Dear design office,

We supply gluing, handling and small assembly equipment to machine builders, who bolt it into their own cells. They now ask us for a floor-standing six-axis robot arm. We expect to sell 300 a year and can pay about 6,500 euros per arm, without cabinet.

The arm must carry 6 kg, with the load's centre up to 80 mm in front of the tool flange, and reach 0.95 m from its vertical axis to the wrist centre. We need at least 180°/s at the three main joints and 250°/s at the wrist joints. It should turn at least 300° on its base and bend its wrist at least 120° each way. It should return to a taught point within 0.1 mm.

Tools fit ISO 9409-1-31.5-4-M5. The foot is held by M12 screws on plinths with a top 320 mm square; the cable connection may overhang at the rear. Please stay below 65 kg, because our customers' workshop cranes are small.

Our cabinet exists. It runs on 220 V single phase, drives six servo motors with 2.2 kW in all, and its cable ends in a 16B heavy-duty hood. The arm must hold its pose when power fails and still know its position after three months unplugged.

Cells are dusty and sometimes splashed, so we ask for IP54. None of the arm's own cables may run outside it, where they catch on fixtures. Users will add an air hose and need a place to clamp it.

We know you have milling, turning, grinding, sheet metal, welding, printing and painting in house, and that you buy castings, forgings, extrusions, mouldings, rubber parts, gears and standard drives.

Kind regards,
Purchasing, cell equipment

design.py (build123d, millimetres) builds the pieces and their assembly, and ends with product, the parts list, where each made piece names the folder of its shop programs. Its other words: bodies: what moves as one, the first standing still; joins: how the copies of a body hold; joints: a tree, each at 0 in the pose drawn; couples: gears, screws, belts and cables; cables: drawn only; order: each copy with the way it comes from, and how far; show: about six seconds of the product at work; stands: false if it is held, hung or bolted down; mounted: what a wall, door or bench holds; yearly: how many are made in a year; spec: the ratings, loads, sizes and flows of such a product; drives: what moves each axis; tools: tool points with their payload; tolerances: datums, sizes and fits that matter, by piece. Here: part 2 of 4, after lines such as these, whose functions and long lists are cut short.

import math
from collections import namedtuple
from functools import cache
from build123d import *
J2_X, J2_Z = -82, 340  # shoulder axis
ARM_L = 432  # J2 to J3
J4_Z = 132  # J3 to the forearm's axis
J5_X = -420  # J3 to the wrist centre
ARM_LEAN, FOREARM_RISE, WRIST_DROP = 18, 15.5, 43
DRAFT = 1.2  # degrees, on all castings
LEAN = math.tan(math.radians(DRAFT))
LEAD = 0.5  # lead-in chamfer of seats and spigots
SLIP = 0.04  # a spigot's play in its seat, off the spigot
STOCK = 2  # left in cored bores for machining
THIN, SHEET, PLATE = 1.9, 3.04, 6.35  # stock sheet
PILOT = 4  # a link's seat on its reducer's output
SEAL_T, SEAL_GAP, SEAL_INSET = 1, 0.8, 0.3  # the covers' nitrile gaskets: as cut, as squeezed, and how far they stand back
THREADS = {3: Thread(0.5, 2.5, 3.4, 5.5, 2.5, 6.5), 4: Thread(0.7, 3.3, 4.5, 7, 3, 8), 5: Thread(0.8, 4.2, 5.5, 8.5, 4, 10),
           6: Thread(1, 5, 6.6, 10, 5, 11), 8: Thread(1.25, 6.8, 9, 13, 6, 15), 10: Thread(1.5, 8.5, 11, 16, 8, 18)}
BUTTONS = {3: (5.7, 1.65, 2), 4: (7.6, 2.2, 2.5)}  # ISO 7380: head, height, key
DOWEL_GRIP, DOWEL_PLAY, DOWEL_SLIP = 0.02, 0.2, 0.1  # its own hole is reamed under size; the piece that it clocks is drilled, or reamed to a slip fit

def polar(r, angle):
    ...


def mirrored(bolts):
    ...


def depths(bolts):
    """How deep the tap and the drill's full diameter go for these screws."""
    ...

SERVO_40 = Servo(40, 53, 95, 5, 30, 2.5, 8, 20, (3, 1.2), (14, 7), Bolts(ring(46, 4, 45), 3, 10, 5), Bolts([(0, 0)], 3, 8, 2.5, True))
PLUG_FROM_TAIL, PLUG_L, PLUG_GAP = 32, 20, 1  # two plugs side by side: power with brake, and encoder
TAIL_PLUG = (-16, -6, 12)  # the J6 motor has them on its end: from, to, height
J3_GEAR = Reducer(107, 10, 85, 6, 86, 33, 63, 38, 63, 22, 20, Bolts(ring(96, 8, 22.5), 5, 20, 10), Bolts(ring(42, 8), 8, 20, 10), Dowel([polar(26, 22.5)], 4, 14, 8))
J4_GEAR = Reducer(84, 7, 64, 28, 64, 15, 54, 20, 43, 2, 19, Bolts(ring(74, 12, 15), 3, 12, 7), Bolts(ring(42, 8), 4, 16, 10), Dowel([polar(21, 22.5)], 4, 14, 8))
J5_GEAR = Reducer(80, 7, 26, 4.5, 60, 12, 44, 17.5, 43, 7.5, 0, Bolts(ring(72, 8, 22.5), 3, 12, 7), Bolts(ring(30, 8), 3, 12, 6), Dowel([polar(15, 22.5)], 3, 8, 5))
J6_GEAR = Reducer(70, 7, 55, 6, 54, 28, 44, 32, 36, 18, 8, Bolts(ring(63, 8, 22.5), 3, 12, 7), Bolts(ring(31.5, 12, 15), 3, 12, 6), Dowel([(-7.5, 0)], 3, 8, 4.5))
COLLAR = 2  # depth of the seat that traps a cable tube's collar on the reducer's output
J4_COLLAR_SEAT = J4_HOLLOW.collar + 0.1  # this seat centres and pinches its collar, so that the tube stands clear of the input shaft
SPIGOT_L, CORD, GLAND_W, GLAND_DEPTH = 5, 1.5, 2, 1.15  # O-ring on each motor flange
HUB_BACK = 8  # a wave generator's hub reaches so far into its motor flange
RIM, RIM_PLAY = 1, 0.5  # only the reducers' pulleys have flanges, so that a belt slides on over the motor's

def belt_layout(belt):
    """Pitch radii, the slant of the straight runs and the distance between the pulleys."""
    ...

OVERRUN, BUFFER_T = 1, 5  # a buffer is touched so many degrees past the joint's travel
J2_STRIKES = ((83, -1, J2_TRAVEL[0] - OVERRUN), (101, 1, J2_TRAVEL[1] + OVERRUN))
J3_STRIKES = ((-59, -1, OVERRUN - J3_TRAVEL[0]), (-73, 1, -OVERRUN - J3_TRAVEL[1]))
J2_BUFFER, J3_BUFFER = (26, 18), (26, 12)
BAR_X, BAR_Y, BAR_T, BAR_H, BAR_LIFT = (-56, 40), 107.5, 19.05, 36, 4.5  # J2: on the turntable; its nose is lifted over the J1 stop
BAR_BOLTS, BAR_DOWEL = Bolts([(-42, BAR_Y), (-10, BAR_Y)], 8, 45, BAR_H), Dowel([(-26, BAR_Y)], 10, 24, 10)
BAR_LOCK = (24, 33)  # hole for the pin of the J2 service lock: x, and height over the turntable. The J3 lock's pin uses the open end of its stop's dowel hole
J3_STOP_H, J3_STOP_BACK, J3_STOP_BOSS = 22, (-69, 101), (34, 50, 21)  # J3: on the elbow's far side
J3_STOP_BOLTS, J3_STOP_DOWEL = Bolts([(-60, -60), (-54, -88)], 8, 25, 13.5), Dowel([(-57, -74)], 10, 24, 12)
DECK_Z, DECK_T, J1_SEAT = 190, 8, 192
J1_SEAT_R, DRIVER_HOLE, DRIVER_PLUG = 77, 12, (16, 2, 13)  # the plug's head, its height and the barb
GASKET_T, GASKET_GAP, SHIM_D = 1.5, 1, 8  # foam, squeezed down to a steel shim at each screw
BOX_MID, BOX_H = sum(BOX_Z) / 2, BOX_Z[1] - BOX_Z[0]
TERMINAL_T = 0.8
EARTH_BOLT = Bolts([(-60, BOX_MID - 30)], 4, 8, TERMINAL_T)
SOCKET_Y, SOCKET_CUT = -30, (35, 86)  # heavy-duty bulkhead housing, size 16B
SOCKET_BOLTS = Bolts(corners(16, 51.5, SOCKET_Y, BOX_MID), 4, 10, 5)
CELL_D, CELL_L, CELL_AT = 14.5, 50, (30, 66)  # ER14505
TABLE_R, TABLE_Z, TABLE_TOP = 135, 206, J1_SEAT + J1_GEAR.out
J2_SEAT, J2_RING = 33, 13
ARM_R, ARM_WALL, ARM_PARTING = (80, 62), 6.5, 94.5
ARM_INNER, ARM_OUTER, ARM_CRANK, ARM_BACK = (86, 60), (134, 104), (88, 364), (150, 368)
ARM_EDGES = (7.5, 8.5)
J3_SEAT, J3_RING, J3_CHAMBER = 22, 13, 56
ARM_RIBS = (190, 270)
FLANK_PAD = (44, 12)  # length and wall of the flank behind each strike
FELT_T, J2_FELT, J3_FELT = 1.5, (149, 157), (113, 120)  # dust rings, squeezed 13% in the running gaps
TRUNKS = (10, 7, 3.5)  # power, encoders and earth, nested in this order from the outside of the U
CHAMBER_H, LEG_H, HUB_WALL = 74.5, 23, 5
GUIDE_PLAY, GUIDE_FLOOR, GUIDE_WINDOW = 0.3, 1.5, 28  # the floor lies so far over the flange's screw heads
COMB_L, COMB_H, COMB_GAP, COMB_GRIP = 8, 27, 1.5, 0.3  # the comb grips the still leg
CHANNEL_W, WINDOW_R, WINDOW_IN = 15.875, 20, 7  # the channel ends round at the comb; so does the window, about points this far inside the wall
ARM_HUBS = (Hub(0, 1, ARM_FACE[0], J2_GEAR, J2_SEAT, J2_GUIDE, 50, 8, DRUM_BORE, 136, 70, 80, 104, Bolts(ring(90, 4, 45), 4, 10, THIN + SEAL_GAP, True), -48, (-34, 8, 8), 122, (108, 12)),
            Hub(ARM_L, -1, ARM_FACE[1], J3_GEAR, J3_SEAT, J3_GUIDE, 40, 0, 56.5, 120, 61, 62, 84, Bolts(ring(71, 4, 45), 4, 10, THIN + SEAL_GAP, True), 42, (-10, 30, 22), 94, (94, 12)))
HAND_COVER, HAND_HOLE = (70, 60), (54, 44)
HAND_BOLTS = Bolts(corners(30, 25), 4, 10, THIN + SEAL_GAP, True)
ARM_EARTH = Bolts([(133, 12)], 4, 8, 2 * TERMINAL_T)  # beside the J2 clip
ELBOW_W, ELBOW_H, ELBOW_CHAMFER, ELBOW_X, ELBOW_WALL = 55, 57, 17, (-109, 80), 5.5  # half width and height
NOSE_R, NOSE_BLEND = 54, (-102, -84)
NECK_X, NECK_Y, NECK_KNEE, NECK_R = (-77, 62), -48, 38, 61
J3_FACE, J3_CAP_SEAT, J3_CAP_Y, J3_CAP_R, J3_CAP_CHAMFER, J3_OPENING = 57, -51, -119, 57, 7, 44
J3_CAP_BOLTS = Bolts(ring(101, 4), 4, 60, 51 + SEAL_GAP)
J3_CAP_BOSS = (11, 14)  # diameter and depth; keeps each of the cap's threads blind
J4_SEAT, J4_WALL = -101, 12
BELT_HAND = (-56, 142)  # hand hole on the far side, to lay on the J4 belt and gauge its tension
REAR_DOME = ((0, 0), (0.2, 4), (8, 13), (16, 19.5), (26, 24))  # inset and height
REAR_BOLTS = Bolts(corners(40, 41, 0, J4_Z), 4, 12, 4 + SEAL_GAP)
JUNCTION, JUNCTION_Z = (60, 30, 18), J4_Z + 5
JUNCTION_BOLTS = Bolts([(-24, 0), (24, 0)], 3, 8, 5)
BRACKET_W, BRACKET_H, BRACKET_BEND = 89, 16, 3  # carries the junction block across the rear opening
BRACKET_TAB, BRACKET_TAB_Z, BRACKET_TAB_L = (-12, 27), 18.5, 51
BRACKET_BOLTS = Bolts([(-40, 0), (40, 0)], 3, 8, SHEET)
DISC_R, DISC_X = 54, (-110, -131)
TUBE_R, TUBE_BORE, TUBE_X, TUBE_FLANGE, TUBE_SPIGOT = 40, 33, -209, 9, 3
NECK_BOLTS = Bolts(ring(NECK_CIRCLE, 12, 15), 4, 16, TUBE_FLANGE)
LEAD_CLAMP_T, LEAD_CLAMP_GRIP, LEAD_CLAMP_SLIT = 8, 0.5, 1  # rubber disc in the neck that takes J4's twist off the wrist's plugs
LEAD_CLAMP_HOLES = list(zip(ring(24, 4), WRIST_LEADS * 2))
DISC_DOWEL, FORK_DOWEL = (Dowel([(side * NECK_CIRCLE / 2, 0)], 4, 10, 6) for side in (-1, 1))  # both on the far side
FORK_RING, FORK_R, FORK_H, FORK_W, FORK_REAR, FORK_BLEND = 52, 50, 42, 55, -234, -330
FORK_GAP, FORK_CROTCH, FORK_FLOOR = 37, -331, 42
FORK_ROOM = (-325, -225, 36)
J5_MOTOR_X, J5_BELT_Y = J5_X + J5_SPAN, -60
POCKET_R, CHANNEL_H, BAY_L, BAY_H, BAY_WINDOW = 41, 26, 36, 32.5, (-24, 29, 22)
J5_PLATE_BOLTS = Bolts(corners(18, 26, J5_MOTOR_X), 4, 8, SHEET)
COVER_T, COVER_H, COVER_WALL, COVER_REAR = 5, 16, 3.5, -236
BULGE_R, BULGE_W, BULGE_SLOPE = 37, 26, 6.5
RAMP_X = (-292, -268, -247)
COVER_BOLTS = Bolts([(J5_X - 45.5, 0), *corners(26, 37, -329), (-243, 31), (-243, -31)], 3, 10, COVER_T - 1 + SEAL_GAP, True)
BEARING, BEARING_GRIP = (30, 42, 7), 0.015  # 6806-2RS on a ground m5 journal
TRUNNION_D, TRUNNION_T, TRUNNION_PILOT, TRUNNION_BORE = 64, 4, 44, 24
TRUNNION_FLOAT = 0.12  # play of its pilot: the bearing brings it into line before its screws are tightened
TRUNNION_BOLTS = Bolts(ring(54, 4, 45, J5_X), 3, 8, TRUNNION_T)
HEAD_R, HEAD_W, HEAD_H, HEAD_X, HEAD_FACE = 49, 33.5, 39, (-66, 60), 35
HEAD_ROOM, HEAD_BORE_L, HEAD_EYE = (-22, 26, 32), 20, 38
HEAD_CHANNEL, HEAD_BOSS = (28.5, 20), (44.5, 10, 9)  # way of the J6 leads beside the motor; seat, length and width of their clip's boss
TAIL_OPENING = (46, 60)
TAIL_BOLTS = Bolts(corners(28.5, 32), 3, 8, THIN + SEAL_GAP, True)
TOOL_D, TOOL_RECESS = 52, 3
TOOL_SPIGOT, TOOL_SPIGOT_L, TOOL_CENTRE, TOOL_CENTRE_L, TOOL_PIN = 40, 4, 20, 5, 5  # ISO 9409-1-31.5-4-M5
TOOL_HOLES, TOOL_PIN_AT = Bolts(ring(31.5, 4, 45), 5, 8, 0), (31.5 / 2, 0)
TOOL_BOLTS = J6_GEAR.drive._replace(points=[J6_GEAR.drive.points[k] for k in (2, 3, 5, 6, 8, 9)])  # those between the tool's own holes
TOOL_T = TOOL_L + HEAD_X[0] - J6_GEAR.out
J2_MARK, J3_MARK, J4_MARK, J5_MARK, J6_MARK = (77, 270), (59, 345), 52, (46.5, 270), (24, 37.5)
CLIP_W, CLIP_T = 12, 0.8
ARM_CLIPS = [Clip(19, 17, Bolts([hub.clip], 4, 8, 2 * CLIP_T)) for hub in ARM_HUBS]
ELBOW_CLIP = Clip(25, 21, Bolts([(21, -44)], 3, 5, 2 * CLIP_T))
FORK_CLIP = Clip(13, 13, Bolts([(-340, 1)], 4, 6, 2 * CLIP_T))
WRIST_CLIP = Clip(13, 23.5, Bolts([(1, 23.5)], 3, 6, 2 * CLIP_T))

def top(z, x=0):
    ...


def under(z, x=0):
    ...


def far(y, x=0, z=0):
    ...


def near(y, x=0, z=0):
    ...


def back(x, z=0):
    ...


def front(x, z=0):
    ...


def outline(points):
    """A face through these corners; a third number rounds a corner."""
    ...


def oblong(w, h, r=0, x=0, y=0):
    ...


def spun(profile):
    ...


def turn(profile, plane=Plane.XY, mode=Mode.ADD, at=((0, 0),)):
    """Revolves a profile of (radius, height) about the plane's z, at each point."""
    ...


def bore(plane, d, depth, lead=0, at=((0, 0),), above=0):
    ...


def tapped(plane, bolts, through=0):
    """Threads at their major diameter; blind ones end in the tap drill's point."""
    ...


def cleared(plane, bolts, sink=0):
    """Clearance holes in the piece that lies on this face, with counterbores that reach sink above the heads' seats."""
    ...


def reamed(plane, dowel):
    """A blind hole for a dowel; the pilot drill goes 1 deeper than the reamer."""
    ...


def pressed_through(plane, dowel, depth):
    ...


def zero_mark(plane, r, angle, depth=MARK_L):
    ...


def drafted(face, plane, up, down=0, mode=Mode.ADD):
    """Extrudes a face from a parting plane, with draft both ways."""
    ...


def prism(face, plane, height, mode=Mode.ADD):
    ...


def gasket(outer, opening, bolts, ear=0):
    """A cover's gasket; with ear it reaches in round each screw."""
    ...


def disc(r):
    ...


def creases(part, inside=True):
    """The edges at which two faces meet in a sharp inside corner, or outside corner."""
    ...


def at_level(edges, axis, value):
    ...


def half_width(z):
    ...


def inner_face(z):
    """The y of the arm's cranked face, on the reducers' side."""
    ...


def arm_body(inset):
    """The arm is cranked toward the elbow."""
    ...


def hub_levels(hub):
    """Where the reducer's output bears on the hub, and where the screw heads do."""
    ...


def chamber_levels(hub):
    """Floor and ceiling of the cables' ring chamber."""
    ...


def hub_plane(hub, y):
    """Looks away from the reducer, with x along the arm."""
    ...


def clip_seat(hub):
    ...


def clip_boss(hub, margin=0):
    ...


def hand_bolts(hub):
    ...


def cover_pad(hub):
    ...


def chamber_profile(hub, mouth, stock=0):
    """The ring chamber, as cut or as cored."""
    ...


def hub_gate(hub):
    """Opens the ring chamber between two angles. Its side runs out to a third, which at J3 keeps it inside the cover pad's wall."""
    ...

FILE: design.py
@cache
def upper_arm_skin():
    with BuildPart() as skin:
        add(arm_body(0))
        for hub, r, outer in zip(ARM_HUBS, ARM_R, ARM_OUTER):
            end, root = hub_levels(hub)[0] - PILOT, outer - ARM_EDGES[1]
            turn([(0, hub.face), (r - 1.6, hub.face), (r - 1.4, hub.face + 7), (0, hub.face + 7)], far(0, 0, hub.z))
            turn([(0, end - STOCK), (hub.boss + STOCK - 0.3, end - STOCK), (hub.boss + STOCK, hub.face), (0, hub.face)], far(0, 0, hub.z))
            drafted(cover_pad(hub), hub_plane(hub, root), hub.lid - root)
    return skin.part


@cache
def upper_arm_room():
    with BuildPart() as room:
        add(arm_body(ARM_WALL))
        for z in ARM_RIBS:
            floor = inner_face(z) + ARM_WALL
            prism(outline([(floor - 2, z - 3.5), (floor + 7, z - 2, 1.5), (floor + 7, z + 2, 1.5), (floor - 2, z + 3.5)]), back(-70), 140, Mode.SUBTRACT)
        for hub, strikes in zip(ARM_HUBS, (J2_STRIKES, J3_STRIKES)):
            axis, ceiling = far(0, 0, hub.z), chamber_levels(hub)[1]
            for along, side, _ in strikes:
                z, (length, wall) = hub.z + along, FLANK_PAD
                prism(outline([(side * (half_width(z + k * length / 2) - inset), z + k * (length / 2 + flare)) for k, inset, flare in ((-1, 0, 12), (-1, wall, 0), (1, wall, 0), (1, 0, 12))]), near(150), 100, Mode.SUBTRACT)
            prism(oblong(hub.hand + HAND_HOLE[0] / 2, HAND_COVER[1] - 10, 8, (hub.hand + HAND_HOLE[0] / 2) / 2), hub_plane(hub, ceiling), -LEG_H)
            turn([(0, 0), (hub.bore + HUB_WALL, 0), (hub.bore + HUB_WALL, hub.lid), (0, hub.lid)], axis, Mode.SUBTRACT)
            turn(chamber_profile(hub, hub.face, STOCK), axis)
            add(hub_gate(hub))
            prism(oblong(*HAND_HOLE, 8, hub.hand), hub_plane(hub, hub.lid), -LEG_H)
            turn([(0, -14), (5.5, -14, 2.5), (5.5, 0), (0, 0)], hub_plane(hub, hub.lid), Mode.SUBTRACT, hand_bolts(hub).points)  # keep the cover's threads blind
            prism(clip_boss(hub), clip_seat(hub).offset(STOCK), -40, Mode.SUBTRACT)
    return room.part


def hub_well(hub):  # the room of the output screws' heads
    floor, r = hub_levels(hub)[1] + STOCK, hub.opening / 2
    return far(0, 0, hub.z) * spun([(0, floor), (r - 1, floor), (r, hub.lid), (0, hub.lid)])


def make_upper_arm():
    with BuildPart() as arm:
        add(upper_arm_skin())
        add(upper_arm_room(), mode=Mode.SUBTRACT)
        for hub, clip, (r, angle) in zip(ARM_HUBS, ARM_CLIPS, (J2_MARK, J3_MARK)):
            seat, heads = hub_levels(hub)
            add(hub_well(hub), mode=Mode.SUBTRACT)
            turn(chamber_profile(hub, 0), far(0, 0, hub.z), Mode.SUBTRACT)  # ring chamber
            bore(near(seat - PILOT - STOCK, 0, hub.z), 2 * hub.bore, STOCK - max(seat - PILOT - hub.face, 0))
            bore(near(seat - PILOT, 0, hub.z), hub.gear.out_d, PILOT, LEAD)
            bore(far(heads + STOCK, 0, hub.z), hub.opening - 4, STOCK)
            cleared(far(seat, 0, hub.z), hub.gear.drive)
            pressed_through(far(heads, 0, hub.z), hub.gear.pin, hub.gear.drive.grip)
            tapped(far(hub.lid, 0, hub.z), hub.bolts)
            tapped(hub_plane(hub, hub.lid), hand_bolts(hub))
            prism(clip_boss(hub, 2), clip_seat(hub), STOCK, Mode.SUBTRACT)
            tapped(clip_seat(hub), clip.bolt)
            zero_mark(near(hub.face, 0, hub.z), r, angle)
        tapped(clip_seat(ARM_HUBS[0]), ARM_EARTH)
    return arm.part


def comb_heights():
    """Each trunk's middle over the chamber's floor, where the comb holds it."""
    return [sum(TRUNKS[:k]) + d / 2 + k * COMB_GAP for k, d in enumerate(TRUNKS)]


def guide_levels(hub):
    """The channel's floor, the comb's top and the rim, over the reducer's flange."""
    floor = hub.gear.fix.m + GUIDE_FLOOR
    return floor, floor + COMB_H, floor + CHAMBER_H - LEG_H


def guide_profile(hub):
    guide, inner, (_, comb, rim) = hub.guide, hub.gear.front_d / 2 + GUIDE_PLAY, guide_levels(hub)
    return [(guide.bore - LEAD, rim), (guide.bore, rim - LEAD), (guide.bore, 0), (inner, 0), (inner, comb), (guide.wall, comb), (guide.wall, rim - 3), (guide.wall + 0.3, rim)]


def guide_channel(guide):
    """The radius of its middle, and the angles of its ends."""
    r = guide.wall - CHANNEL_W / 2
    gap = math.degrees((COMB_L + CHANNEL_W) / 2 / r)
    return r, guide.comb + gap, guide.comb + 360 - gap


def arc_slot(width, r, start, end):
    with BuildSketch() as slot:
        SlotArc(Edge.make_three_point_arc(*[polar(r, angle) for angle in (start, (start + end) / 2, end)]), width)
    return slot.face()


def head_pockets(gear):
    with BuildSketch() as pockets:
        with PolarLocations(math.hypot(*gear.fix.points[0]) - 3, len(gear.fix.points), 180 / len(gear.fix.points)):
            SlotCenterToCenter(6, THREADS[gear.fix.m].head + 1)
    return pockets.faces()


def cable_guide(hub):
    """Stands on the reducer's flange. It covers the screw heads, lines the chamber across the running gap and grips the still leg."""
    guide, floor = hub.guide, guide_levels(hub)[0]
    with BuildPart() as liner:
        turn(guide_profile(hub))
        prism(arc_slot(CHANNEL_W, *guide_channel(guide)), top(floor), COMB_H, Mode.SUBTRACT)
        for d, z in zip(TRUNKS, comb_heights()):  # the comb's slots, whose mouths the reducer's body shuts
            bore(top(floor + z + (d - COMB_GRIP) / 2), 2 * guide.mid + d, d - COMB_GRIP)
        prism(arc_slot(2 * WINDOW_R, guide.wall - WINDOW_IN, *guide.window), top(floor), GUIDE_WINDOW, Mode.SUBTRACT)
        for pocket in head_pockets(hub.gear):  # they key the guide to the flange
            prism(pocket, top(0), hub.gear.fix.m + GUIDE_PLAY, Mode.SUBTRACT)
        cleared(top(0), guide.bolts, floor - guide.bolts.grip)
    return liner.part


def make_j2_cable_guide():
    return cable_guide(ARM_HUBS[0])


def make_j3_cable_guide():
    return cable_guide(ARM_HUBS[1])


def buffer_seats(hub, strikes):
    """For each strike, the inner and outer end of the buffer's seat: x and z from the joint's axis, in the link that carries the stop."""
    seats = []
    for along, side, angle in strikes:
        inner, outer = (Vector(side * half_width(hub.z + z), z) for z in (along + k * hub.along * J2_BUFFER[0] / 2 for k in (-1, 1)))
        out = (outer - inner).normalized().rotate(Axis.Z, -90 * side * hub.along) * BUFFER_T
        seats.append([(p + out).rotate(Axis.Z, -angle) for p in (inner, outer)])
    return seats


def beyond(a, b, length):
    return tuple(b + (b - a).normalized() * length)[:2]


def stop_bar_outline(stock=0):
    (b, a), (c, d) = ([p + Vector(J2_X, J2_Z) for p in seat] for seat in buffer_seats(ARM_HUBS[0], J2_STRIKES))
    (x0, x1), deck, chin = BAR_X, TABLE_TOP + BAR_H, TABLE_TOP + BAR_LIFT
    nose, horn, brow = beyond(b, a, 2), beyond(d, c, 2), b + (b - a) * ((deck - b.Y) / (b.Y - a.Y))
    return outline([(x0 + stock, TABLE_TOP - stock), (x1, TABLE_TOP - stock), (x1, d.Y + (x1 - d.X) * (d.Y - c.Y) / (d.X - c.X), 2), (*horn, 1), (horn[0] - 4, deck, 6), (brow.X, deck, 4), (*nose, 1), (nose[0] + 3, chin, 2), (x0 - BAR_LIFT, chin, 6)])


def make_j2_stop_bar():
    with BuildPart() as bar:
        prism(stop_bar_outline(), near(BAR_Y + BAR_T / 2), BAR_T)
        cleared(top(TABLE_TOP), BAR_BOLTS)
        bore(top(TABLE_TOP + BAR_H), BAR_DOWEL.d + DOWEL_SLIP, BAR_H, at=BAR_DOWEL.points)
        bore(near(BAR_Y - BAR_T / 2, 0, TABLE_TOP), BAR_DOWEL.d + DOWEL_SLIP, BAR_T, at=[BAR_LOCK])
    return bar.part


def felt_ring(bore_d, d):
    with BuildPart() as felt:
        with BuildSketch():
            Circle(d / 2)
            Circle(bore_d / 2, mode=Mode.SUBTRACT)
        extrude(amount=FELT_T)
    return felt.part


def make_j2_felt_seal():
    return felt_ring(*J2_FELT)


def make_j3_felt_seal():
    return felt_ring(*J3_FELT)


def hub_cover(hub):
    with BuildPart() as cover:
        with BuildSketch():
            Circle(hub.cover / 2)
        extrude(amount=THIN)
        cleared(top(-SEAL_GAP), hub.bolts)
    return cover.part


def make_shoulder_hub_cover():
    return hub_cover(ARM_HUBS[0])


def make_elbow_hub_cover():
    return hub_cover(ARM_HUBS[1])


def hub_gasket(hub):
    return gasket(disc(hub.cover / 2 - SEAL_INSET), disc(hub.opening / 2), hub.bolts)


def make_shoulder_hub_gasket():
    return hub_gasket(ARM_HUBS[0])


def make_elbow_hub_gasket():
    return hub_gasket(ARM_HUBS[1])


def make_hand_cover():  # two on the upper arm and one on the elbow
    with BuildPart() as cover:
        prism(oblong(*HAND_COVER, 5), top(0), THIN)
        cleared(top(-SEAL_GAP), HAND_BOLTS)
    return cover.part


def make_hand_gasket():
    return gasket(oblong(*[size - 2 * SEAL_INSET for size in HAND_COVER], 5), oblong(*HAND_HOLE, 8), HAND_BOLTS)


# ================================================================ elbow
def octagon(inset, z=J4_Z, r=4):
    w, h, c = ELBOW_W - inset, ELBOW_H - inset, ELBOW_CHAMFER - 0.6 * min(inset, ELBOW_WALL)
    half = [(w - c, h, r), (w, h - c, r), (w, c - h, r), (w - c, -h, r), (0, -h - LEAN * (w - c), 0)]
    return outline([(u, z + v, k) for u, v, k in half + [(-u, -v, k) for u, v, k in half]])


def neck_outline(inset, r):
    """The web between the J3 drum and the box."""
    knees = [(NECK_X[0] + inset, NECK_KNEE), (NECK_X[1] - inset, NECK_KNEE)]
    touch = [polar(r, math.degrees(math.atan2(v, u) + way * math.acos(r / math.hypot(u, v)))) for (u, v), way in zip(knees, (1, -1))]
    with BuildSketch() as plan:
        with BuildLine():
            Polyline(touch[0], knees[0], (knees[0][0], J4_Z - 33), (knees[1][0], J4_Z - 33), knees[1], touch[1])
            ThreePointArc(touch[1], (0, -r), touch[0])
        make_face()
        fillet([v for v in plan.vertices() if abs(v.Y - NECK_KNEE) < 0.1], 14 - inset)
    return plan.face()


def j3_stop_outline():
    (f, e), (g, h) = ([Vector(p.X, -p.Y) for p in seat] for seat in buffer_seats(ARM_HUBS[1], J3_STRIKES))
    point, (x, z) = Axis(e, f - e).intersect(Axis(h, g - h)), J3_STOP_BACK
    return outline([(*beyond(f, e, 1.5), 1.5), (point.X, point.Y, 3), (*beyond(g, h, 6), 4), (x, -z, 6)])


def make_j3_stop_block():
    with BuildPart() as block:
        prism(j3_stop_outline(), top(0), J3_STOP_H)
        cleared(top(0), J3_STOP_BOLTS, J3_STOP_H - J3_STOP_BOLTS.grip)
        bore(top(J3_STOP_H), J3_STOP_DOWEL.d + DOWEL_SLIP, J3_STOP_H, at=J3_STOP_DOWEL.points)
    return block.part


BELT_HAND_FACE = Plane((BELT_HAND[0], J3_FACE, BELT_HAND[1]), x_dir=(0, 0, 1), z_dir=(0, 1, 0))
JUNCTION_FACE = back(ELBOW_X[1], JUNCTION_Z)


@cache
def elbow_skin():
    with BuildPart() as skin:
        prism(octagon(0), back(ELBOW_X[0]), ELBOW_X[1] - ELBOW_X[0])
        turn([(0, ELBOW_X[0]), (NOSE_R, ELBOW_X[0]), (NOSE_R, NOSE_BLEND[0]), (72, NOSE_BLEND[1]), (72, ELBOW_X[1]), (0, ELBOW_X[1])], back(0, J4_Z), Mode.INTERSECT)
        drafted(neck_outline(0, NECK_R + 1), near(0), -NECK_Y, ELBOW_W - 0.5)
        turn([(0, 50), (NECK_R - 0.4, 50), (NECK_R - 0.6, J3_FACE), (0, J3_FACE)], far(0))
        turn([(0, -NECK_Y - 1), (J3_CAP_R + 0.5, -NECK_Y - 1), (J3_CAP_R, -J3_CAP_SEAT), (0, -J3_CAP_SEAT)], near(0))
        drafted(j3_stop_outline() & oblong(-2 * (NECK_X[0] + LEAN * J3_FACE), 2 * J4_Z), far(J3_FACE - 4), 4)
        drafted(oblong(HAND_COVER[0] + 1, HAND_COVER[1] + 1, 5), BELT_HAND_FACE.offset(-9), 9)
    return skin.part


@cache
def elbow_room():
    wall_x, inner = J4_SEAT + J4_WALL, J3_GEAR.rear_d / 2 - STOCK
    with BuildPart() as room:
        prism(octagon(ELBOW_WALL), back(wall_x), ELBOW_X[1] - wall_x)
        turn([(0, wall_x), (48, wall_x), (68, wall_x + 12), (68, ELBOW_X[1]), (0, ELBOW_X[1])], back(0, J4_Z), Mode.INTERSECT)
        turn([(0, 0), (7, 0), (7, -20, 4), (0, -20)], back(ELBOW_X[1]), Mode.SUBTRACT, [(u * 1.03, J4_Z + (v - J4_Z) * 1.03) for u, v in REAR_BOLTS.points])
        turn([(0, ELBOW_X[0]), (J4_GEAR.rear_d / 2 - STOCK, ELBOW_X[0]), (J4_GEAR.rear_d / 2 - STOCK, wall_x + 1), (0, wall_x + 1)], back(0, J4_Z))
        drafted(neck_outline(ELBOW_WALL, J3_CHAMBER - STOCK + 0.5), near(0), -NECK_Y - ELBOW_WALL, ELBOW_W - ELBOW_WALL - 0.5)
        turn([(0, J3_CAP_SEAT), (J3_OPENING, J3_CAP_SEAT), (J3_OPENING, 45), (J3_CHAMBER - STOCK, 45), (J3_CHAMBER - STOCK, J3_FACE), (0, J3_FACE)], far(0))
        turn([(0, 0), (J3_CAP_BOSS[0] / 2, 0), (J3_CAP_BOSS[0] / 2, J3_CAP_BOSS[1], 2.5), (0, J3_CAP_BOSS[1])], far(J3_CAP_SEAT), Mode.SUBTRACT, J3_CAP_BOLTS.points)
        turn([(inner, J3_SEAT - J3_RING), (J3_CHAMBER + 2.5, J3_SEAT - J3_RING), (J3_CHAMBER + 2.5, J3_SEAT), (J3_CHAMBER - 1, J3_SEAT + STOCK), (inner, J3_SEAT + STOCK)], far(0), Mode.SUBTRACT)  # seat of the J3 reducer
        with BuildSketch(near(J3_SEAT - 3)):  # webs that tie the seat to the walls
            add(oblong(170, 60, 0, 0, 8))
            Circle(50, mode=Mode.SUBTRACT)
        extrude(amount=7, mode=Mode.SUBTRACT)
        prism(oblong(84, 56, 6, 12, -46), far(45), 5.5)  # head room for the trunks where they leave the guide
        prism(oblong(*J3_STOP_BOSS[:2], 6, J3_STOP_DOWEL.points[0][0] - 4, J3_STOP_DOWEL.points[0][1]), far(J3_FACE), -J3_STOP_BOSS[2], Mode.SUBTRACT)
        prism(oblong(*HAND_HOLE, 8), BELT_HAND_FACE, -20)
        turn([(0, -14), (5.5, -14, 2.5), (5.5, 0), (0, 0)], BELT_HAND_FACE, Mode.SUBTRACT, HAND_BOLTS.points)
        turn([(0, 0), (7, 0), (7, -13, 4), (0, -13)], JUNCTION_FACE, Mode.SUBTRACT, [(u * 1.1, v) for u, v in BRACKET_BOLTS.points])
    return room.part


def make_elbow_housing():
    with BuildPart() as elbow:
        add(elbow_skin())
        add(elbow_room(), mode=Mode.SUBTRACT)
        bore(far(J3_FACE), 2 * J3_CHAMBER, J3_FACE - J3_SEAT, LEAD)
        bore(far(J3_SEAT), J3_GEAR.rear_d, J3_RING, LEAD)
        tapped(far(J3_SEAT), J3_GEAR.fix, J3_RING)
        tapped(near(J3_CAP_SEAT), J3_CAP_BOLTS)
        bore(front(ELBOW_X[0], J4_Z), J4_GEAR.d + 2, J4_SEAT - ELBOW_X[0])
        bore(front(J4_SEAT, J4_Z), J4_GEAR.rear_d, J4_WALL + 1, LEAD)
        tapped(front(J4_SEAT, J4_Z), J4_GEAR.fix)
        tapped(back(ELBOW_X[1]), REAR_BOLTS)
        tapped(JUNCTION_FACE, BRACKET_BOLTS)
        tapped(far(J3_FACE), J3_STOP_BOLTS)
        reamed(far(J3_FACE), J3_STOP_DOWEL)
        tapped(BELT_HAND_FACE, HAND_BOLTS)
        zero_mark(far(J3_FACE), J3_MARK[0], -J3_MARK[1])
        zero_mark(front(ELBOW_X[0], J4_Z), J4_MARK, 180)
    return elbow.part


REAR_H = REAR_DOME[-1][1]
REAR_HOLES = REAR_BOLTS._replace(points=[(u, v - J4_Z) for u, v in REAR_BOLTS.points])


def elbow_cover_skin():
    with BuildPart() as skin:
        loft([top(z) * octagon(inset, 0) for inset, z in REAR_DOME], ruled=True)
    return skin.part


def elbow_cover_room():
    with BuildPart() as room:
        loft([top(max(z - 3 - inset / 25, 0)) * octagon(inset + ELBOW_WALL * (1 - inset / 32), 0) for inset, z in REAR_DOME], ruled=True)
        turn([(0, 0), (7.5, 0), (8.2, REAR_H), (0, REAR_H)], mode=Mode.SUBTRACT, at=REAR_HOLES.points)
    return room.part


def make_elbow_cover():
    with BuildPart() as cover:
        add(elbow_cover_skin())
        add(elbow_cover_room(), mode=Mode.SUBTRACT)
        cleared(top(-SEAL_GAP), REAR_HOLES, REAR_H)
    return cover.part


def make_elbow_gasket():
    return gasket(octagon(SEAL_INSET, 0), octagon(ELBOW_WALL, 0), REAR_HOLES, 6)


TAB_FACE = Plane((0, BRACKET_TAB_Z, 0), x_dir=(1, 0, 0), z_dir=(0, -1, 0))


def make_harness_bracket():
    z, t, r = BRACKET_TAB_Z, SHEET, BRACKET_BEND
    with BuildPart() as bracket:
        prism(oblong(BRACKET_W, BRACKET_H, 4), top(0), t)
        tab = outline([(0, 0), (z, 0, r), (z, -BRACKET_TAB_L), (z + t, -BRACKET_TAB_L), (z + t, t, r + t), (0, t)])
        prism(tab, back(BRACKET_TAB[0]), BRACKET_TAB[1] - BRACKET_TAB[0])
        cleared(top(0), BRACKET_BOLTS)
        tapped(top(t), JUNCTION_BOLTS, t)
        tapped(TAB_FACE, ELBOW_CLIP.bolt, t)
    return bracket.part


# ================================================================ forearm
J4_OUT = J4_SEAT - J4_GEAR.out
DISC_T, DISC_SKIRT = J4_OUT - DISC_X[1], DISC_X[0] - J4_OUT
TUBE_L = DISC_X[1] - TUBE_X
# The disc lies on the reducer's output at z = 0; its skirt hides the reducer's flange.
DISC_INSIDE = [(J4_GEAR.d / 2 + 1, -DISC_SKIRT), (J4_GEAR.d / 2 + 1, 3 - DISC_SKIRT), (J4_GEAR.front_d / 2 + 1, 3 - DISC_SKIRT), (J4_GEAR.front_d / 2 + 1, -PILOT),
               (J4_GEAR.out_d / 2 + LEAD, -PILOT), (J4_GEAR.out_d / 2, LEAD - PILOT), (J4_GEAR.out_d / 2, 0), (J4_COLLAR_SEAT / 2, 0), (J4_COLLAR_SEAT / 2, COLLAR), (10, COLLAR)]
DISC_OUTSIDE = [(TUBE_BORE - LEAD, DISC_T + TUBE_SPIGOT), (TUBE_BORE - SLIP / 2, DISC_T + TUBE_SPIGOT - LEAD), (TUBE_BORE - SLIP / 2, DISC_T), (DISC_R - LEAD, DISC_T), (DISC_R, DISC_T - LEAD), (DISC_R, -DISC_SKIRT)]
DISC_RECESS = [(10, DISC_T), (TUBE_BORE - 4, DISC_T), (TUBE_BORE - 4, DISC_T + TUBE_SPIGOT)]


def make_j4_output_disc():
    with BuildPart() as flange:
        turn(DISC_INSIDE + DISC_RECESS + DISC_OUTSIDE)
        cleared(top(0), J4_GEAR.drive)
        tapped(top(DISC_T), NECK_BOLTS)
        reamed(top(DISC_T), DISC_DOWEL)
        pressed_through(top(DISC_T), J4_GEAR.pin, DISC_T)
        zero_mark(under(-DISC_SKIRT), J4_MARK, 180)
    return flange.part


NECK_SPIGOT, NECK_FRONT = TUBE_BORE + 3, FORK_RING - 1


def make_forearm_neck():
    f, s, end = TUBE_FLANGE, NECK_SPIGOT - SLIP / 2, TUBE_L + TUBE_SPIGOT
    with BuildPart() as neck:
        turn([(TUBE_BORE + LEAD, 0), (DISC_R - LEAD, 0), (DISC_R, LEAD), (DISC_R, f - LEAD), (DISC_R - LEAD, f), (TUBE_R, f), (TUBE_R, TUBE_L - f),
              (NECK_FRONT - LEAD, TUBE_L - f), (NECK_FRONT, TUBE_L - f + LEAD), (NECK_FRONT, TUBE_L), (s, TUBE_L), (s, end - LEAD), (s - LEAD, end), (TUBE_BORE, end), (TUBE_BORE, LEAD)])
        cleared(top(0), NECK_BOLTS)
        cleared(under(TUBE_L), NECK_BOLTS)
        for face in (under(0), top(TUBE_L)):
            bore(face, DISC_DOWEL.d + DOWEL_PLAY, f, at=DISC_DOWEL.points)
    return neck.part


def make_lead_clamp():
    """Each lead is laid in through its slit; the neck's bore squeezes the disc shut on them."""
    with BuildPart() as clamp:
        with BuildSketch():
            Circle(TUBE_BORE + LEAD_CLAMP_GRIP)
            for at, d in LEAD_CLAMP_HOLES:
                with Locations(Location((*at, 0), math.degrees(math.atan2(at[1], at[0])))):
                    Circle((d - LEAD_CLAMP_GRIP) / 2, mode=Mode.SUBTRACT)
                    Rectangle(TUBE_BORE, LEAD_CLAMP_SLIT, align=(Align.MIN, Align.CENTER), mode=Mode.SUBTRACT)
        extrude(amount=LEAD_CLAMP_T)
    return clamp.part


def keyhole(r, half, rear, blend, bow=0):
    """A round end at the wrist axis with a straight tail."""
    with BuildSketch() as shape:
        with Locations((J5_X, 0)):
            Circle(r)
        add(outline([(J5_X, -half), (rear, -half), *([(rear + bow, 0)] if bow else []), (rear, half), (J5_X, half)]))
        fillet([v for v in shape.vertices() if J5_X + 1 < v.X < J5_X + r], blend)
        fillet([v for v in shape.vertices() if abs(v.X - rear) < 0.01], 5)
    return shape.face()


@cache
def fork_skin():
    with BuildPart() as skin:
        prism(keyhole(FORK_R, FORK_H, FORK_REAR, 50, 1.5), near(FORK_W), 2 * FORK_W)
        turn([(0, TUBE_X), (FORK_RING, TUBE_X), (FORK_RING, FORK_REAR - 8, 60), (FORK_H - 1, FORK_BLEND), (0, FORK_BLEND)], back(0))
        gap = oblong(200, 2 * FORK_GAP, 6, FORK_CROTCH - 100)
        for way in (1, -1):
            add(Solid.extrude_taper(gap if way > 0 else -gap, (0, 0, way * (FORK_R + 5)), -DRAFT), mode=Mode.SUBTRACT)
        fillet(creases(skin.part), 2)
    return skin.part


@cache
def fork_room():
    x0, x1, half = FORK_ROOM
    with BuildPart() as room:
        prism(oblong(2 * half, 2 * half, 12), back(x0), x1 - x0)
        fillet(at_level(room.edges(), 0, x0) + at_level(room.edges(), 0, x1), 4)
        turn([(0, x1 - 5), (NECK_SPIGOT - STOCK, x1 - 5), (NECK_SPIGOT - STOCK, TUBE_X), (0, TUBE_X)], back(0))
        prism(oblong(2 * BAY_L - 4, 2 * BAY_H - 4, 8, J5_MOTOR_X), far(0), FORK_W)
        prism(oblong(BAY_WINDOW[1] - BAY_WINDOW[0], 2 * BAY_WINDOW[2], 5, J5_MOTOR_X + sum(BAY_WINDOW[:2]) / 2), near(0), FORK_W)
    return room.part


def fork_pocket(inset=0):
    with BuildSketch() as pocket:
        add(keyhole(POCKET_R - inset, CHANNEL_H - inset, J5_MOTOR_X, 10))
        add(oblong(2 * BAY_L - 10 - 2 * inset, 2 * BAY_H - 2 * inset, 7, J5_MOTOR_X))
    return pocket.face()


def make_fork():
    with BuildPart() as fork:
        add(fork_skin())
        add(fork_room(), mode=Mode.SUBTRACT)
        bore(back(TUBE_X), 2 * NECK_SPIGOT, TUBE_SPIGOT + 1, LEAD)
        tapped(back(TUBE_X), NECK_BOLTS)
        reamed(back(TUBE_X), FORK_DOWEL)
        for side, way, d in ((near, -1, J5_GEAR.front_d), (far, 1, TRUNNION_PILOT)):
            prism(fork_pocket(), side(way * FORK_FLOOR), FORK_W - FORK_FLOOR, Mode.SUBTRACT)
            bore(side(way * FORK_FLOOR, J5_X), d, 6, LEAD)
            tapped(side(way * FORK_W), COVER_BOLTS)
        tapped(near(-FORK_FLOOR, J5_X), J5_GEAR.fix, 6)
        tapped(near(-FORK_FLOOR), J5_PLATE_BOLTS, 10)
        for bolts in (TRUNNION_BOLTS, FORK_CLIP.bolt):
            tapped(far(FORK_FLOOR), bolts, 6)
        zero_mark(far(FORK_W, J5_X), J5_MARK[0], -J5_MARK[1], FORK_W - FORK_GAP)
    return fork.part

@cache
def side_cover_skin():
    s, (x0, x1, x2) = BULGE_SLOPE, RAMP_X
    with BuildPart() as cover:
        loft([top(z) * keyhole(FORK_R - k, FORK_H - k, COVER_REAR - k, 50 + k) for k, z in ((0, 0), (0.1, COVER_T - 1), (1, COVER_T))], ruled=True)
        loft([top(z) * keyhole(BULGE_R - k, BULGE_W - k, x2 - 4 - k, 14 + k) for k, z in ((-0.5, COVER_T - 1), (s - 1, COVER_H - 1), (s + 0.5, COVER_H))], ruled=True)
        loft([top(z) * outline([(a, -h, 4), (b, -h, 4), (b, h, 4), (a, h, 4)]) for a, b, h, z in ((x0, COVER_REAR - 1.5, FORK_H - 1.5, COVER_T - 1), (x1, x2, FORK_H - 5, COVER_H))], ruled=True)
    return cover.part


def side_cover_room():  # for the belt or the cable
    w = COVER_WALL
    with BuildPart() as room:
        loft([top(z) * keyhole(BULGE_R - w - k, BULGE_W - w - k, RAMP_X[2] - 2 - k, 14 + w + k) for k, z in ((0, 0), (0.5, COVER_T - 1), (BULGE_SLOPE - 1.5, COVER_H - w))], ruled=True)
    return room.part


def make_side_cover():
    with BuildPart() as cover:
        add(side_cover_skin())
        add(side_cover_room(), mode=Mode.SUBTRACT)
        cleared(top(-SEAL_GAP), COVER_BOLTS, COVER_H)
    return cover.part


def make_side_gasket():
    k = SEAL_INSET
    return gasket(keyhole(FORK_R - k, FORK_H - k, COVER_REAR - k, 50 + k), fork_pocket(), COVER_BOLTS)


TRUNNION_STEP = FORK_FLOOR - HEAD_FACE


def trunnion_profile(stock=0):
    pilot, journal, end = (TRUNNION_PILOT - TRUNNION_FLOAT) / 2, (BEARING[0] + BEARING_GRIP) / 2 + stock, TRUNNION_STEP + BEARING[2]
    shoulder = BEARING[0] / 2 + 1.5
    return [(TRUNNION_BORE / 2 + 1, -TRUNNION_T), (TRUNNION_D / 2, -TRUNNION_T), (TRUNNION_D / 2, 0), (pilot, 0), (pilot, 5 - LEAD), (pilot - LEAD, 5), (shoulder, 5), (shoulder, TRUNNION_STEP),
            (journal, TRUNNION_STEP), (journal, end - LEAD), (journal - LEAD, end), (TRUNNION_BORE / 2, end), (TRUNNION_BORE / 2, 1 - TRUNNION_T)]


def make_trunnion():
    with BuildPart() as trunnion:
        turn(trunnion_profile())
        cleared(under(0, -J5_X), TRUNNION_BOLTS)
    return trunnion.part


# ================================================================ wrist
def head_section():
    w, h = HEAD_W, HEAD_H
    return outline([(w, h, 3), (0, h + LEAN * w), (-w, h, 3), (-w, -h, 3), (0, -h - LEAN * w), (w, -h, 3)])


@cache
def wrist_head_skin():
    with BuildPart() as skin:
        prism(head_section(), back(HEAD_X[0]), HEAD_X[1] - HEAD_X[0])
        turn([(0, -HEAD_FACE), (HEAD_R - 0.8, -HEAD_FACE), (HEAD_R, 0), (HEAD_R - 0.8, HEAD_FACE), (0, HEAD_FACE)], far(0))
    return skin.part


@cache
def wrist_head_room():
    y0, y1, half = HEAD_ROOM
    x0, x1, r = HEAD_X[0] + HEAD_BORE_L - 6, HEAD_X[1] - 8, J6_GEAR.rear_d / 2 - STOCK
    with BuildPart() as room:
        prism(oblong(y1 - y0, 2 * half - 4, 5, (y0 + y1) / 2), back(x0), x1 - x0)
        fillet(at_level(room.edges(), 0, x0) + at_level(room.edges(), 0, x1), 2.5)
        turn([(0, y0), (HEAD_R - 7, y0, 4), (HEAD_R - 7, y1, 4), (0, y1)], far(0))
        turn([(0, HEAD_X[0]), (r, HEAD_X[0]), (r, x0 + 4), (0, x0 + 4)], back(0))
        prism(oblong(*TAIL_OPENING, 4), back(x1 - 3), 11)
        prism(oblong(x1, HEAD_CHANNEL[1], 4, x1 / 2), far(0), HEAD_CHANNEL[0])
        (seat, length, width), (u, v) = HEAD_BOSS, WRIST_CLIP.bolt.points[0]
        prism(oblong(width, 2 * width, width / 2 - 0.5, u, v + width / 2), back(seat + STOCK), -length - STOCK, Mode.SUBTRACT)
        turn([(0, 0), (HEAD_EYE / 2 - STOCK, 0), (HEAD_EYE / 2 - STOCK, HEAD_FACE), (0, HEAD_FACE)], far(0))
    return room.part


J5_OUT = -FORK_FLOOR - J5_GEAR.flange + J5_GEAR.out


def make_wrist_head():
    with BuildPart() as head:
        add(wrist_head_skin())
        add(wrist_head_room(), mode=Mode.SUBTRACT)
        bore(front(HEAD_X[0]), J6_GEAR.rear_d, HEAD_BORE_L, LEAD)
        tapped(front(HEAD_X[0]), J6_GEAR.fix)
        bore(near(-HEAD_FACE), J5_GEAR.out_d, HEAD_FACE + J5_OUT, 0.3)
        cleared(far(J5_OUT), J5_GEAR.drive, 6)
        bore(far(HEAD_FACE), HEAD_EYE, 10)
        bore(far(HEAD_FACE), BEARING[1], BEARING[2] + 0.3, LEAD)
        tapped(back(HEAD_X[1]), TAIL_BOLTS)
        pressed_through(near(J5_OUT), mirrored(J5_GEAR.pin), HEAD_ROOM[0] - J5_OUT)
        bore(back(HEAD_BOSS[0] + STOCK), CLIP_W + 1, STOCK, at=WRIST_CLIP.bolt.points)
        tapped(back(HEAD_BOSS[0]), WRIST_CLIP.bolt)
        zero_mark(far(HEAD_FACE), J5_MARK[0], -J5_MARK[1])
        zero_mark(front(HEAD_X[0]), J6_MARK[1], 270)
    return head.part


def make_tail_cover():
    with BuildPart() as cover:
        prism(oblong(2 * HEAD_W, 2 * HEAD_H, 3), top(0), THIN)
        cleared(top(-SEAL_GAP), TAIL_BOLTS)
    return cover.part


def make_tail_gasket():
    return gasket(oblong(2 * (HEAD_W - SEAL_INSET), 2 * (HEAD_H - SEAL_INSET), 3), oblong(*TAIL_OPENING, 4), TAIL_BOLTS)


def tool_flange_profile():
    r, seat, spigot, centre, t = TOOL_D / 2, J6_GEAR.out_d / 2, TOOL_SPIGOT / 2, TOOL_CENTRE / 2, TOOL_T
    return [(0, 0), (seat, 0), (seat, LEAD - TOOL_RECESS), (seat + LEAD, -TOOL_RECESS), (r, -TOOL_RECESS), (r, t - TOOL_SPIGOT_L - LEAD), (r - LEAD, t - TOOL_SPIGOT_L), (spigot, t - TOOL_SPIGOT_L),
            (spigot, t - LEAD), (spigot - LEAD, t), (centre + LEAD, t), (centre, t - LEAD), (centre, t - TOOL_CENTRE_L), (0, t - TOOL_CENTRE_L)]


def make_tool_flange():
    with BuildPart() as flange:
        turn(tool_flange_profile())
        cleared(top(0), TOOL_BOLTS, TOOL_T)
        tapped(top(TOOL_T), TOOL_HOLES, TOOL_T)
        bore(top(TOOL_T), TOOL_PIN, TOOL_T, at=[TOOL_PIN_AT])
        pressed_through(top(TOOL_T), J6_GEAR.pin, TOOL_T)
        zero_mark(top(TOOL_T - TOOL_SPIGOT_L), J6_MARK[0], 180)
    return flange.part


# ================================================================ bought parts
def hex_socket(plane, key, depth):
    prism(outline([polar(key / math.sqrt(3), 60 * k) for k in range(6)]), plane, -depth, Mode.SUBTRACT)


@cache
def make_screw(m, length, button):
    tip = [(0, -length), (0.39 * m, -length), (m / 2, 0.12 * m - length), (m / 2, 0)]
    with BuildPart() as screw:
        if button:  # ISO 7380
            d, h, key = BUTTONS[m]
            turn(tip + [(d / 2, 0), (d / 2, 0.15 * h), (0.38 * d, 0.65 * h), (0.25 * d, h), (0, h)])
        else:  # ISO 4762
            d, h, key = THREADS[m].head, m, THREADS[m].key
            turn(tip + [(d / 2, 0), (d / 2, 0.9 * h), (0.45 * d, h), (0, h)])
        hex_socket(top(h), key, 0.55 * h)
    return screw.part


def shaft_key(servo, play=0):
    """The parallel key of a motor shaft, or with play its keyway."""
    (w, h), r = servo.key, servo.shaft / 2
    return oblong(r / 2 + h + play, w + play / 4, 0, 0.75 * r + (h + play) / 2)


def keyed_bore(servo, tip, length):
    """Takes a motor shaft up to its tip; the end screw goes through the web."""
    bore(top(tip), servo.shaft, length)
    prism(shaft_key(servo, 0.2), top(tip), -length, Mode.SUBTRACT)
    cleared(top(tip), servo.end)


def plug_offset(servo):
    return (servo.plug[0] + PLUG_GAP) / 4


def make_servo_case(servo, on_tail=False):
    half, length, sink = servo.square / 2, servo.length, THREADS[servo.bolts.m].head + 1.5
    encoder = PLUG_FROM_TAIL - PLUG_L / 2 - 2
    with BuildPart() as case:
        with BuildSketch():
            Rectangle(servo.square, servo.square)
            Circle(servo.corner / 2, mode=Mode.INTERSECT)
        extrude(amount=encoder - length)
        with BuildSketch(top(-servo.flange)):  # room for the screws and their driver
            with PolarLocations(math.hypot(*servo.bolts.points[0]) + 10, 4, 45):
                SlotCenterToCenter(20, sink)
        extrude(amount=-length, mode=Mode.SUBTRACT)
        r = 0.85 * half
        turn([(0, -length), (r, -length, 3), (r, encoder - length), (0, encoder - length)])  # encoder
        turn([(0, 0), (servo.pilot / 2, 0), (servo.pilot / 2, servo.boss - 0.3), (servo.pilot / 2 - 0.3, servo.boss), (0, servo.boss)])
        for x in (-plug_offset(servo), plug_offset(servo)):  # keyed sockets and plugs
            width, (y0, y1, height) = (servo.plug[0] - PLUG_GAP) / 2, TAIL_PLUG
            if on_tail:
                prism(oblong(width, y1 - y0, 1.5, x, (y0 + y1) / 2), top(-length), -height)
            else:
                prism(oblong(width, 2 * servo.plug[1], 1.5, x, half), top(PLUG_FROM_TAIL - length - PLUG_L / 2), PLUG_L)
        cleared(under(0), servo.bolts)
        bore(top(servo.boss), servo.shaft + 0.1, 0.6 * length)
        bore(top(-10), 0.55 * servo.square + 1, 0.35 * length + 4)
    return case.part


def make_servo_rotor(servo):
    r, core, z = servo.shaft / 2, 0.275 * servo.square, -12 - 0.35 * servo.length
    with BuildPart() as rotor:
        turn([(0, z - 8), (r, z - 8), (r, z), (core, z), (core, -12), (r, -12), (r, servo.stub - LEAD), (r - LEAD, servo.stub), (0, servo.stub)])
        prism(shaft_key(servo), top(servo.stub - 1), -0.6 * servo.stub)
        bore(top(servo.stub), servo.end.m, depths(servo.end)[0])
    return rotor.part


def reducer_housing(gear, hollow=None, adapter=None, twist=0, guide=None):
    rear, flange, body, pocket = gear.rear_d / 2, gear.d / 2, gear.front_d / 2, gear.out_d / 2 + 0.05
    outside = [(rear - LEAD, -gear.rear), (rear, LEAD - gear.rear), (rear, 0), (flange, 0), (flange, gear.flange), (body, gear.flange), (body, gear.front - LEAD), (body - LEAD, gear.front), (pocket, gear.front)]
    if adapter:
        inside = [(pocket, gear.cup - 0.2), (gear.cup_d / 2 + 0.05, gear.cup - 0.2)] if gear.cup_d < gear.out_d else []
        inside += [(gear.cup_d / 2 + 0.05, SPIGOT_L - gear.rear), (adapter.spigot / 2, SPIGOT_L - gear.rear), (adapter.spigot / 2, -gear.rear)]
    else:
        shaft = (hollow.shaft if hollow else SERVO_40.shaft) / 2 + 0.05
        inside = [(pocket, 1.8), (shaft, 1.8), (shaft, -gear.rear)]
    with BuildPart() as housing:
        turn(outside + inside)
        cleared(top(0), gear.fix)
        for bolts in housing_threads(hollow, adapter, twist):
            bore(under(-gear.rear), bolts.m, depths(bolts)[0], at=bolts.points)
        if guide:  # the flange's jacking threads
            tapped(top(gear.flange), guide.bolts, gear.flange)
    return housing.part


def housing_threads(hollow, adapter, twist=0):
    if adapter:
        return [adapter.bolts._replace(points=[polar(math.hypot(u, v), math.degrees(math.atan2(v, u)) - twist) for u, v in adapter.bolts.points])]
    return [hollow.posts._replace(length=1.6 * hollow.posts.m, grip=0)] if hollow else []


def reducer_output(gear, hollow=None):
    """The flexspline's cup with the output flange that runs on the crossed rollers."""
    r, cup = gear.out_d / 2, gear.cup_d / 2
    inner = hollow.shaft / 2 + 0.05 if hollow else gear.bore / 2
    low = 2 if not gear.bore else 0
    skirt = [(inner, gear.cup)] if hollow else [(inner, gear.cup), (cup - 0.8, gear.cup), (cup - 0.8, low), (cup, low), (cup, gear.cup)]
    with BuildPart() as output:
        turn(skirt + [(r, gear.cup)] * (hollow is not None or cup < r) + [(r, gear.out - LEAD), (r - LEAD, gear.out), (inner, gear.out)])
        bore(top(gear.out), gear.drive.m, depths(gear.drive)[0], at=gear.drive.points)
        bore(top(gear.out), gear.pin.d + DOWEL_SLIP, gear.pin.length - gear.pin.sunk + 1, at=gear.pin.points)
    return output.part


def hollow_shaft(gear, hollow):
    r, end, inner = hollow.shaft / 2, hollow.end_d / 2, gear.bore / 2
    with BuildPart() as shaft:
        turn([(inner, -hollow.end), (end, -hollow.end), (end, -gear.rear - 0.4), (r, -gear.rear - 0.4), (r, gear.out - 1), (inner, gear.out - 1)])
        bore(under(-hollow.end), hollow.pulley.m, depths(hollow.pulley)[0], at=hollow.pulley.points)
    return shaft.part


def motor_face(gear, adapter):
    return -gear.rear - adapter.t


def wave_generator(gear, adapter, servo):
    tip = motor_face(gear, adapter) + servo.stub
    hub, r, w = adapter.hub / 2, gear.cup_d / 2 - 0.85, gear.cup_d / 6
    with BuildPart() as generator:
        turn([(0, -HUB_BACK), (hub, -HUB_BACK), (hub, 0), (r, 0), (r, w), (hub, w), (hub, tip + servo.end.grip), (0, tip + servo.end.grip)])
        keyed_bore(servo, tip, tip + HUB_BACK)
    return generator.part


J5_INPUT = J5_GEAR.flange - SERVO_40.stub


def make_j5_input_shaft():
    r, tip = SERVO_40.shaft / 2, J5_INPUT
    with BuildPart() as shaft:  # points along +z like a motor's
        turn([(0, -6.5), (J5_GEAR.cup_d / 2 - 0.85, -6.5), (J5_GEAR.cup_d / 2 - 0.85, -2), (r, -2), (r, -tip - LEAD), (r - LEAD, -tip), (0, -tip)])
        prism(shaft_key(SERVO_40), top(-tip - 1), -7)
        bore(top(-tip), SERVO_40.end.m, depths(SERVO_40.end)[0])
    return shaft.part


def belt_point(belt, s, h):
    """The point s along the loop, clockwise from the top of the big pulley, and h outside the pitch line."""
    r1, r2, a, span = belt_layout(belt)
    run, wrap = span * math.cos(a), r2 * (math.pi - 2 * a)
    if s < run:
        return (r1 + h) * math.sin(a) + s * math.cos(a), (r1 + h) * math.cos(a) - s * math.sin(a)
    if s < run + wrap:
        t = math.pi / 2 - a - (s - run) / r2
        return span + (r2 + h) * math.cos(t), (r2 + h) * math.sin(t)
    s -= run + wrap
    if s < run:
        return span + (r2 + h) * math.sin(a) - s * math.cos(a), -(r2 + h) * math.cos(a) - s * math.sin(a)
    t = a - math.pi / 2 - (s - run) / r1
    return (r1 + h) * math.cos(t), (r1 + h) * math.sin(t)


def make_belt(belt):
    r1, r2, a, span = belt_layout(belt)
    tooth = [(-0.3, 0), (-0.17, belt.tooth), (0.17, belt.tooth), (0.3, 0)]
    inside = [belt_point(belt, (k + 0.5 + u) * belt.pitch, -belt.land - h) for k in range(belt.teeth) for u, h in tooth]
    p, q = belt_point(belt, 0, belt.back), belt_point(belt, span * math.cos(a), belt.back)
    with BuildPart() as loop:
        with BuildLine() as rim:
            Line(p, q)
            ThreePointArc(q, (span + r2 + belt.back, 0), (q[0], -q[1]))
            Line((q[0], -q[1]), (p[0], -p[1]))
            ThreePointArc((p[0], -p[1]), (-r1 - belt.back, 0), p)
        prism(Face(rim.wire(), [Wire.make_polygon(inside)]), top(-belt.width / 2), belt.width)
    return loop.part


def pulley_wheel(belt, small, flanged, relief=0):
    """Teeth and flanges, with the belt's middle on z = 0 and the grooves in step with the belt."""
    r1, r2, a, span = belt_layout(belt)
    r, n, half = (r2, belt.small, belt.width / 2 + RIM_PLAY) if small else (r1, belt.big, belt.width / 2 + RIM_PLAY)
    phase = math.pi / 2 - a + (span * math.cos(a) * small - belt.pitch / 2) / r
    groove = [(-0.36, 0), (-0.24, belt.tooth + 0.15), (0.24, belt.tooth + 0.15), (0.36, 0)]
    teeth = outline([polar(r - belt.land - h, math.degrees(phase + (k + u) * belt.pitch / r)) for k in range(n) for u, h in groove])
    prism(teeth, top(-half - RIM), 2 * (half + RIM) - relief)
    for z in (-half - RIM, half) * flanged:
        turn([(0, z), (r + 2, z), (r + 2, z + RIM), (0, z + RIM)])
    return half + RIM


def keyed_pulley(belt, servo, tip, flanged=False, relief=0):  # the end washer is drawn in one with the hub
    with BuildPart() as pulley:
        half = pulley_wheel(belt, True, flanged, relief)
        turn([(0, 0), (0.8 * servo.shaft, 0), (0.8 * servo.shaft, tip + servo.end.grip), (0, tip + servo.end.grip)])
        keyed_bore(servo, tip, tip + half)
        bore(top(tip + servo.end.grip + half), THREADS[servo.end.m].sink, half)
    return pulley.part


def hollow_pulley(belt, gear, hollow, seat):
    with BuildPart() as pulley:
        half = pulley_wheel(belt, False, True)
        bore(top(half), hollow.end_d, half - seat)
        bore(top(half), gear.bore, 2 * half)
        bore(under(-half), hollow.end_d + 0.5, half + seat - hollow.pulley.grip)
        cleared(under(seat), hollow.pulley)
    return pulley.part


@cache
def make_standoff(m, length, stud):
    with BuildPart() as post:
        prism(outline([polar(THREADS[m].head / math.sqrt(3), 60 * k) for k in range(6)]), top(0), length)
        turn([(0, -stud), (m / 2, -stud), (m / 2, 0), (0, 0)])
        bore(top(length), m, min(2.4 * m, length - 2))
    return post.part


def make_o_ring(adapter):
    with BuildPart() as seal:
        Torus((adapter.spigot - CORD) / 2, CORD / 2)
    return seal.part


def make_pin(d, length):
    with BuildPart() as pin:
        turn([(0, 0), (0.4 * d, 0), (d / 2, 0.1 * d), (d / 2, length - 0.1 * d), (0.4 * d, length), (0, length)])
    return pin.part


def make_hole_plug():
    (head, height, barb), r = DRIVER_PLUG, DRIVER_HOLE / 2
    with BuildPart() as plug:
        turn([(0, -height), (head / 2, -height, 1), (head / 2, 0), (r, 0), (r, DECK_T), (barb / 2, DECK_T + 0.5), (r - 1, DECK_T + 3), (0, DECK_T + 3)])
    return plug.part


def make_buffer(size):
    with BuildPart() as pad:
        prism(oblong(*size, 1), top(0), BUFFER_T)
    return pad.part


WARNING = (60, 30, 0.5)  # label on the J2 and J3 motor caps


def make_warning_label():
    w, h, t = WARNING
    with BuildPart() as label:
        prism(oblong(w, h, 3), top(0), t)
    return label.part


def make_shim():  # DIN 988
    with BuildPart() as shim:
        turn([(2.05, 0), (SHIM_D / 2, 0), (SHIM_D / 2, GASKET_GAP), (2.05, GASKET_GAP)])
    return shim.part


def make_bearing_ring(outer):
    d, od, w = BEARING
    r0, r1 = (od / 2 - 3.9, od / 2) if outer else (d / 2, d / 2 + 2.05)
    with BuildPart() as race:
        turn([(r0, 0, 0.3), (r1, 0, 0.3), (r1, w, 0.3), (r0, w, 0.3)])
    return race.part


def make_cell():
    with BuildPart() as cell:
        turn([(0, -CELL_L / 2), (CELL_D / 2, -CELL_L / 2, 1), (CELL_D / 2, CELL_L / 2, 1), (0, CELL_L / 2)])
    return cell.part


LEVER_AT, LEVER_T, SOCKET_W = (28, 13), 3, 39


def make_main_connector():  # its own gasket is drawn in one with the flange
    with BuildPart() as socket:
        prism(oblong(43, 113, 4), top(0), SOCKET_BOLTS.grip)
        prism(oblong(SOCKET_W, 92, 5), top(0), 28)
        prism(oblong(34, 83, 2), top(28), -8, Mode.SUBTRACT)
        prism(oblong(33, 78, 2), top(-14), 40)  # frame with four contact modules
        cleared(Plane((-SOCKET_Y, -BOX_MID, 0)), SOCKET_BOLTS)
        for v in (-LEVER_AT[0], LEVER_AT[0]):
            turn([(0, -25), (3, -25), (3, 25), (0, 25)], Plane((0, v, LEVER_AT[1]), z_dir=(1, 0, 0)))
    return socket.part


def make_connector_lever():
    v, z = LEVER_AT
    cheek = outline([(v - 8, z - 6, 5), (v + 14, z - 6, 5), (v + 37, z + 11, 6), (v + 35, z + 27, 8), (v + 8, z + 39, 6), (v - 8, z + 38, 3), (v - 8, z + 28, 3), (v + 6, z + 27, 5), (v + 6, z + 15, 5), (v - 8, z + 14, 3)])
    inner = SOCKET_W / 2 + 2.5
    with BuildPart() as lever:
        for x in (-inner - LEVER_T, inner):
            prism(cheek, back(x), LEVER_T)
        prism(oblong(6, 12, 2.5, v + 32, z + 18), back(-inner), 2 * inner)  # grip
        turn([(0, -26), (3, -26), (3, 26), (0, 26)], Plane((0, v, z), z_dir=(1, 0, 0)), Mode.SUBTRACT)
    return lever.part


def make_clip(clip):  # the rubber liner that grips the cables is left out
    """A P-clip: its screw stands on the origin and its loop runs along y."""
    r, half = clip.d / 2, CLIP_W / 2
    with BuildPart() as band:
        prism(outline([(-half, -half, half - 0.5), (clip.reach, -half), (clip.reach, half), (-half, half, half - 0.5)]), top(0), 2 * CLIP_T)
        loop = far(0, clip.reach, r + CLIP_T)
        turn([(0, -half), (r + CLIP_T, -half), (r + CLIP_T, half), (0, half)], loop)
        bore(loop.offset(half), clip.d, CLIP_W)
        cleared(top(0), clip.bolt._replace(points=[(0, 0)]))
    return band.part


def make_earth_lug():
    with BuildPart() as lug:
        turn([(2.15, 0), (4, 0), (4, EARTH_BOLT.grip), (2.15, EARTH_BOLT.grip)])
        prism(oblong(2.4, 2, 0, 0, 3.7), top(0), EARTH_BOLT.grip)
        prism(oblong(2.4, 0.8, 0, 0, 4.3), top(0), 8)
        turn([(0, 6), (2, 6), (2, 14), (0, 14)], at=[(0, 5.9)])
    return lug.part


TERMINAL_L = 15


def make_arm_earth_lug():
    with BuildPart() as lug:
        turn([(2.15, 0), (4, 0), (4, TERMINAL_T), (2.15, TERMINAL_T)])
        prism(oblong(6, 2.4, 0, 6), top(0), TERMINAL_T)
        turn([(0, 7), (2, 7), (2, TERMINAL_L), (0, TERMINAL_L)], back(0, 2))
    return lug.part


def make_junction_block():
    w, h, t = JUNCTION
    with BuildPart() as block:
        prism(oblong(w, 12, 3), top(0), JUNCTION_BOLTS.grip)
        prism(oblong(w - 22, h, 2), top(0), t)
        cleared(top(0), JUNCTION_BOLTS)
    return block.part


# ================================================================ where everything stands
WORLD = Location()
SHOULDER = Pos(J2_X, 0, J2_Z)
ARM = SHOULDER * Rot(0, ARM_LEAN, 0)
ELBOW = ARM * Pos(0, 0, ARM_L) * Rot(0, FOREARM_RISE - ARM_LEAN, 0)
FOREARM = ELBOW * Pos(0, 0, J4_Z)
HEAD = FOREARM * Pos(J5_X, 0, 0) * Rot(0, -WRIST_DROP, 0)
FLIP = Rot(180, 0, 0)
J3_TWIST = 45  # the J3 motor's plug lies between two bosses of the cap


def on(frame, plane):
    return frame * plane.location


def up(z, x=0):
    return Pos(x, 0, z)


# Each reducer's seat, and each motor's face.
G1, G2, G3 = up(J1_SEAT), on(SHOULDER, far(J2_SEAT)), on(ELBOW, far(J3_SEAT))
G4 = on(FOREARM, front(J4_SEAT)) * Rot(0, 0, -90)
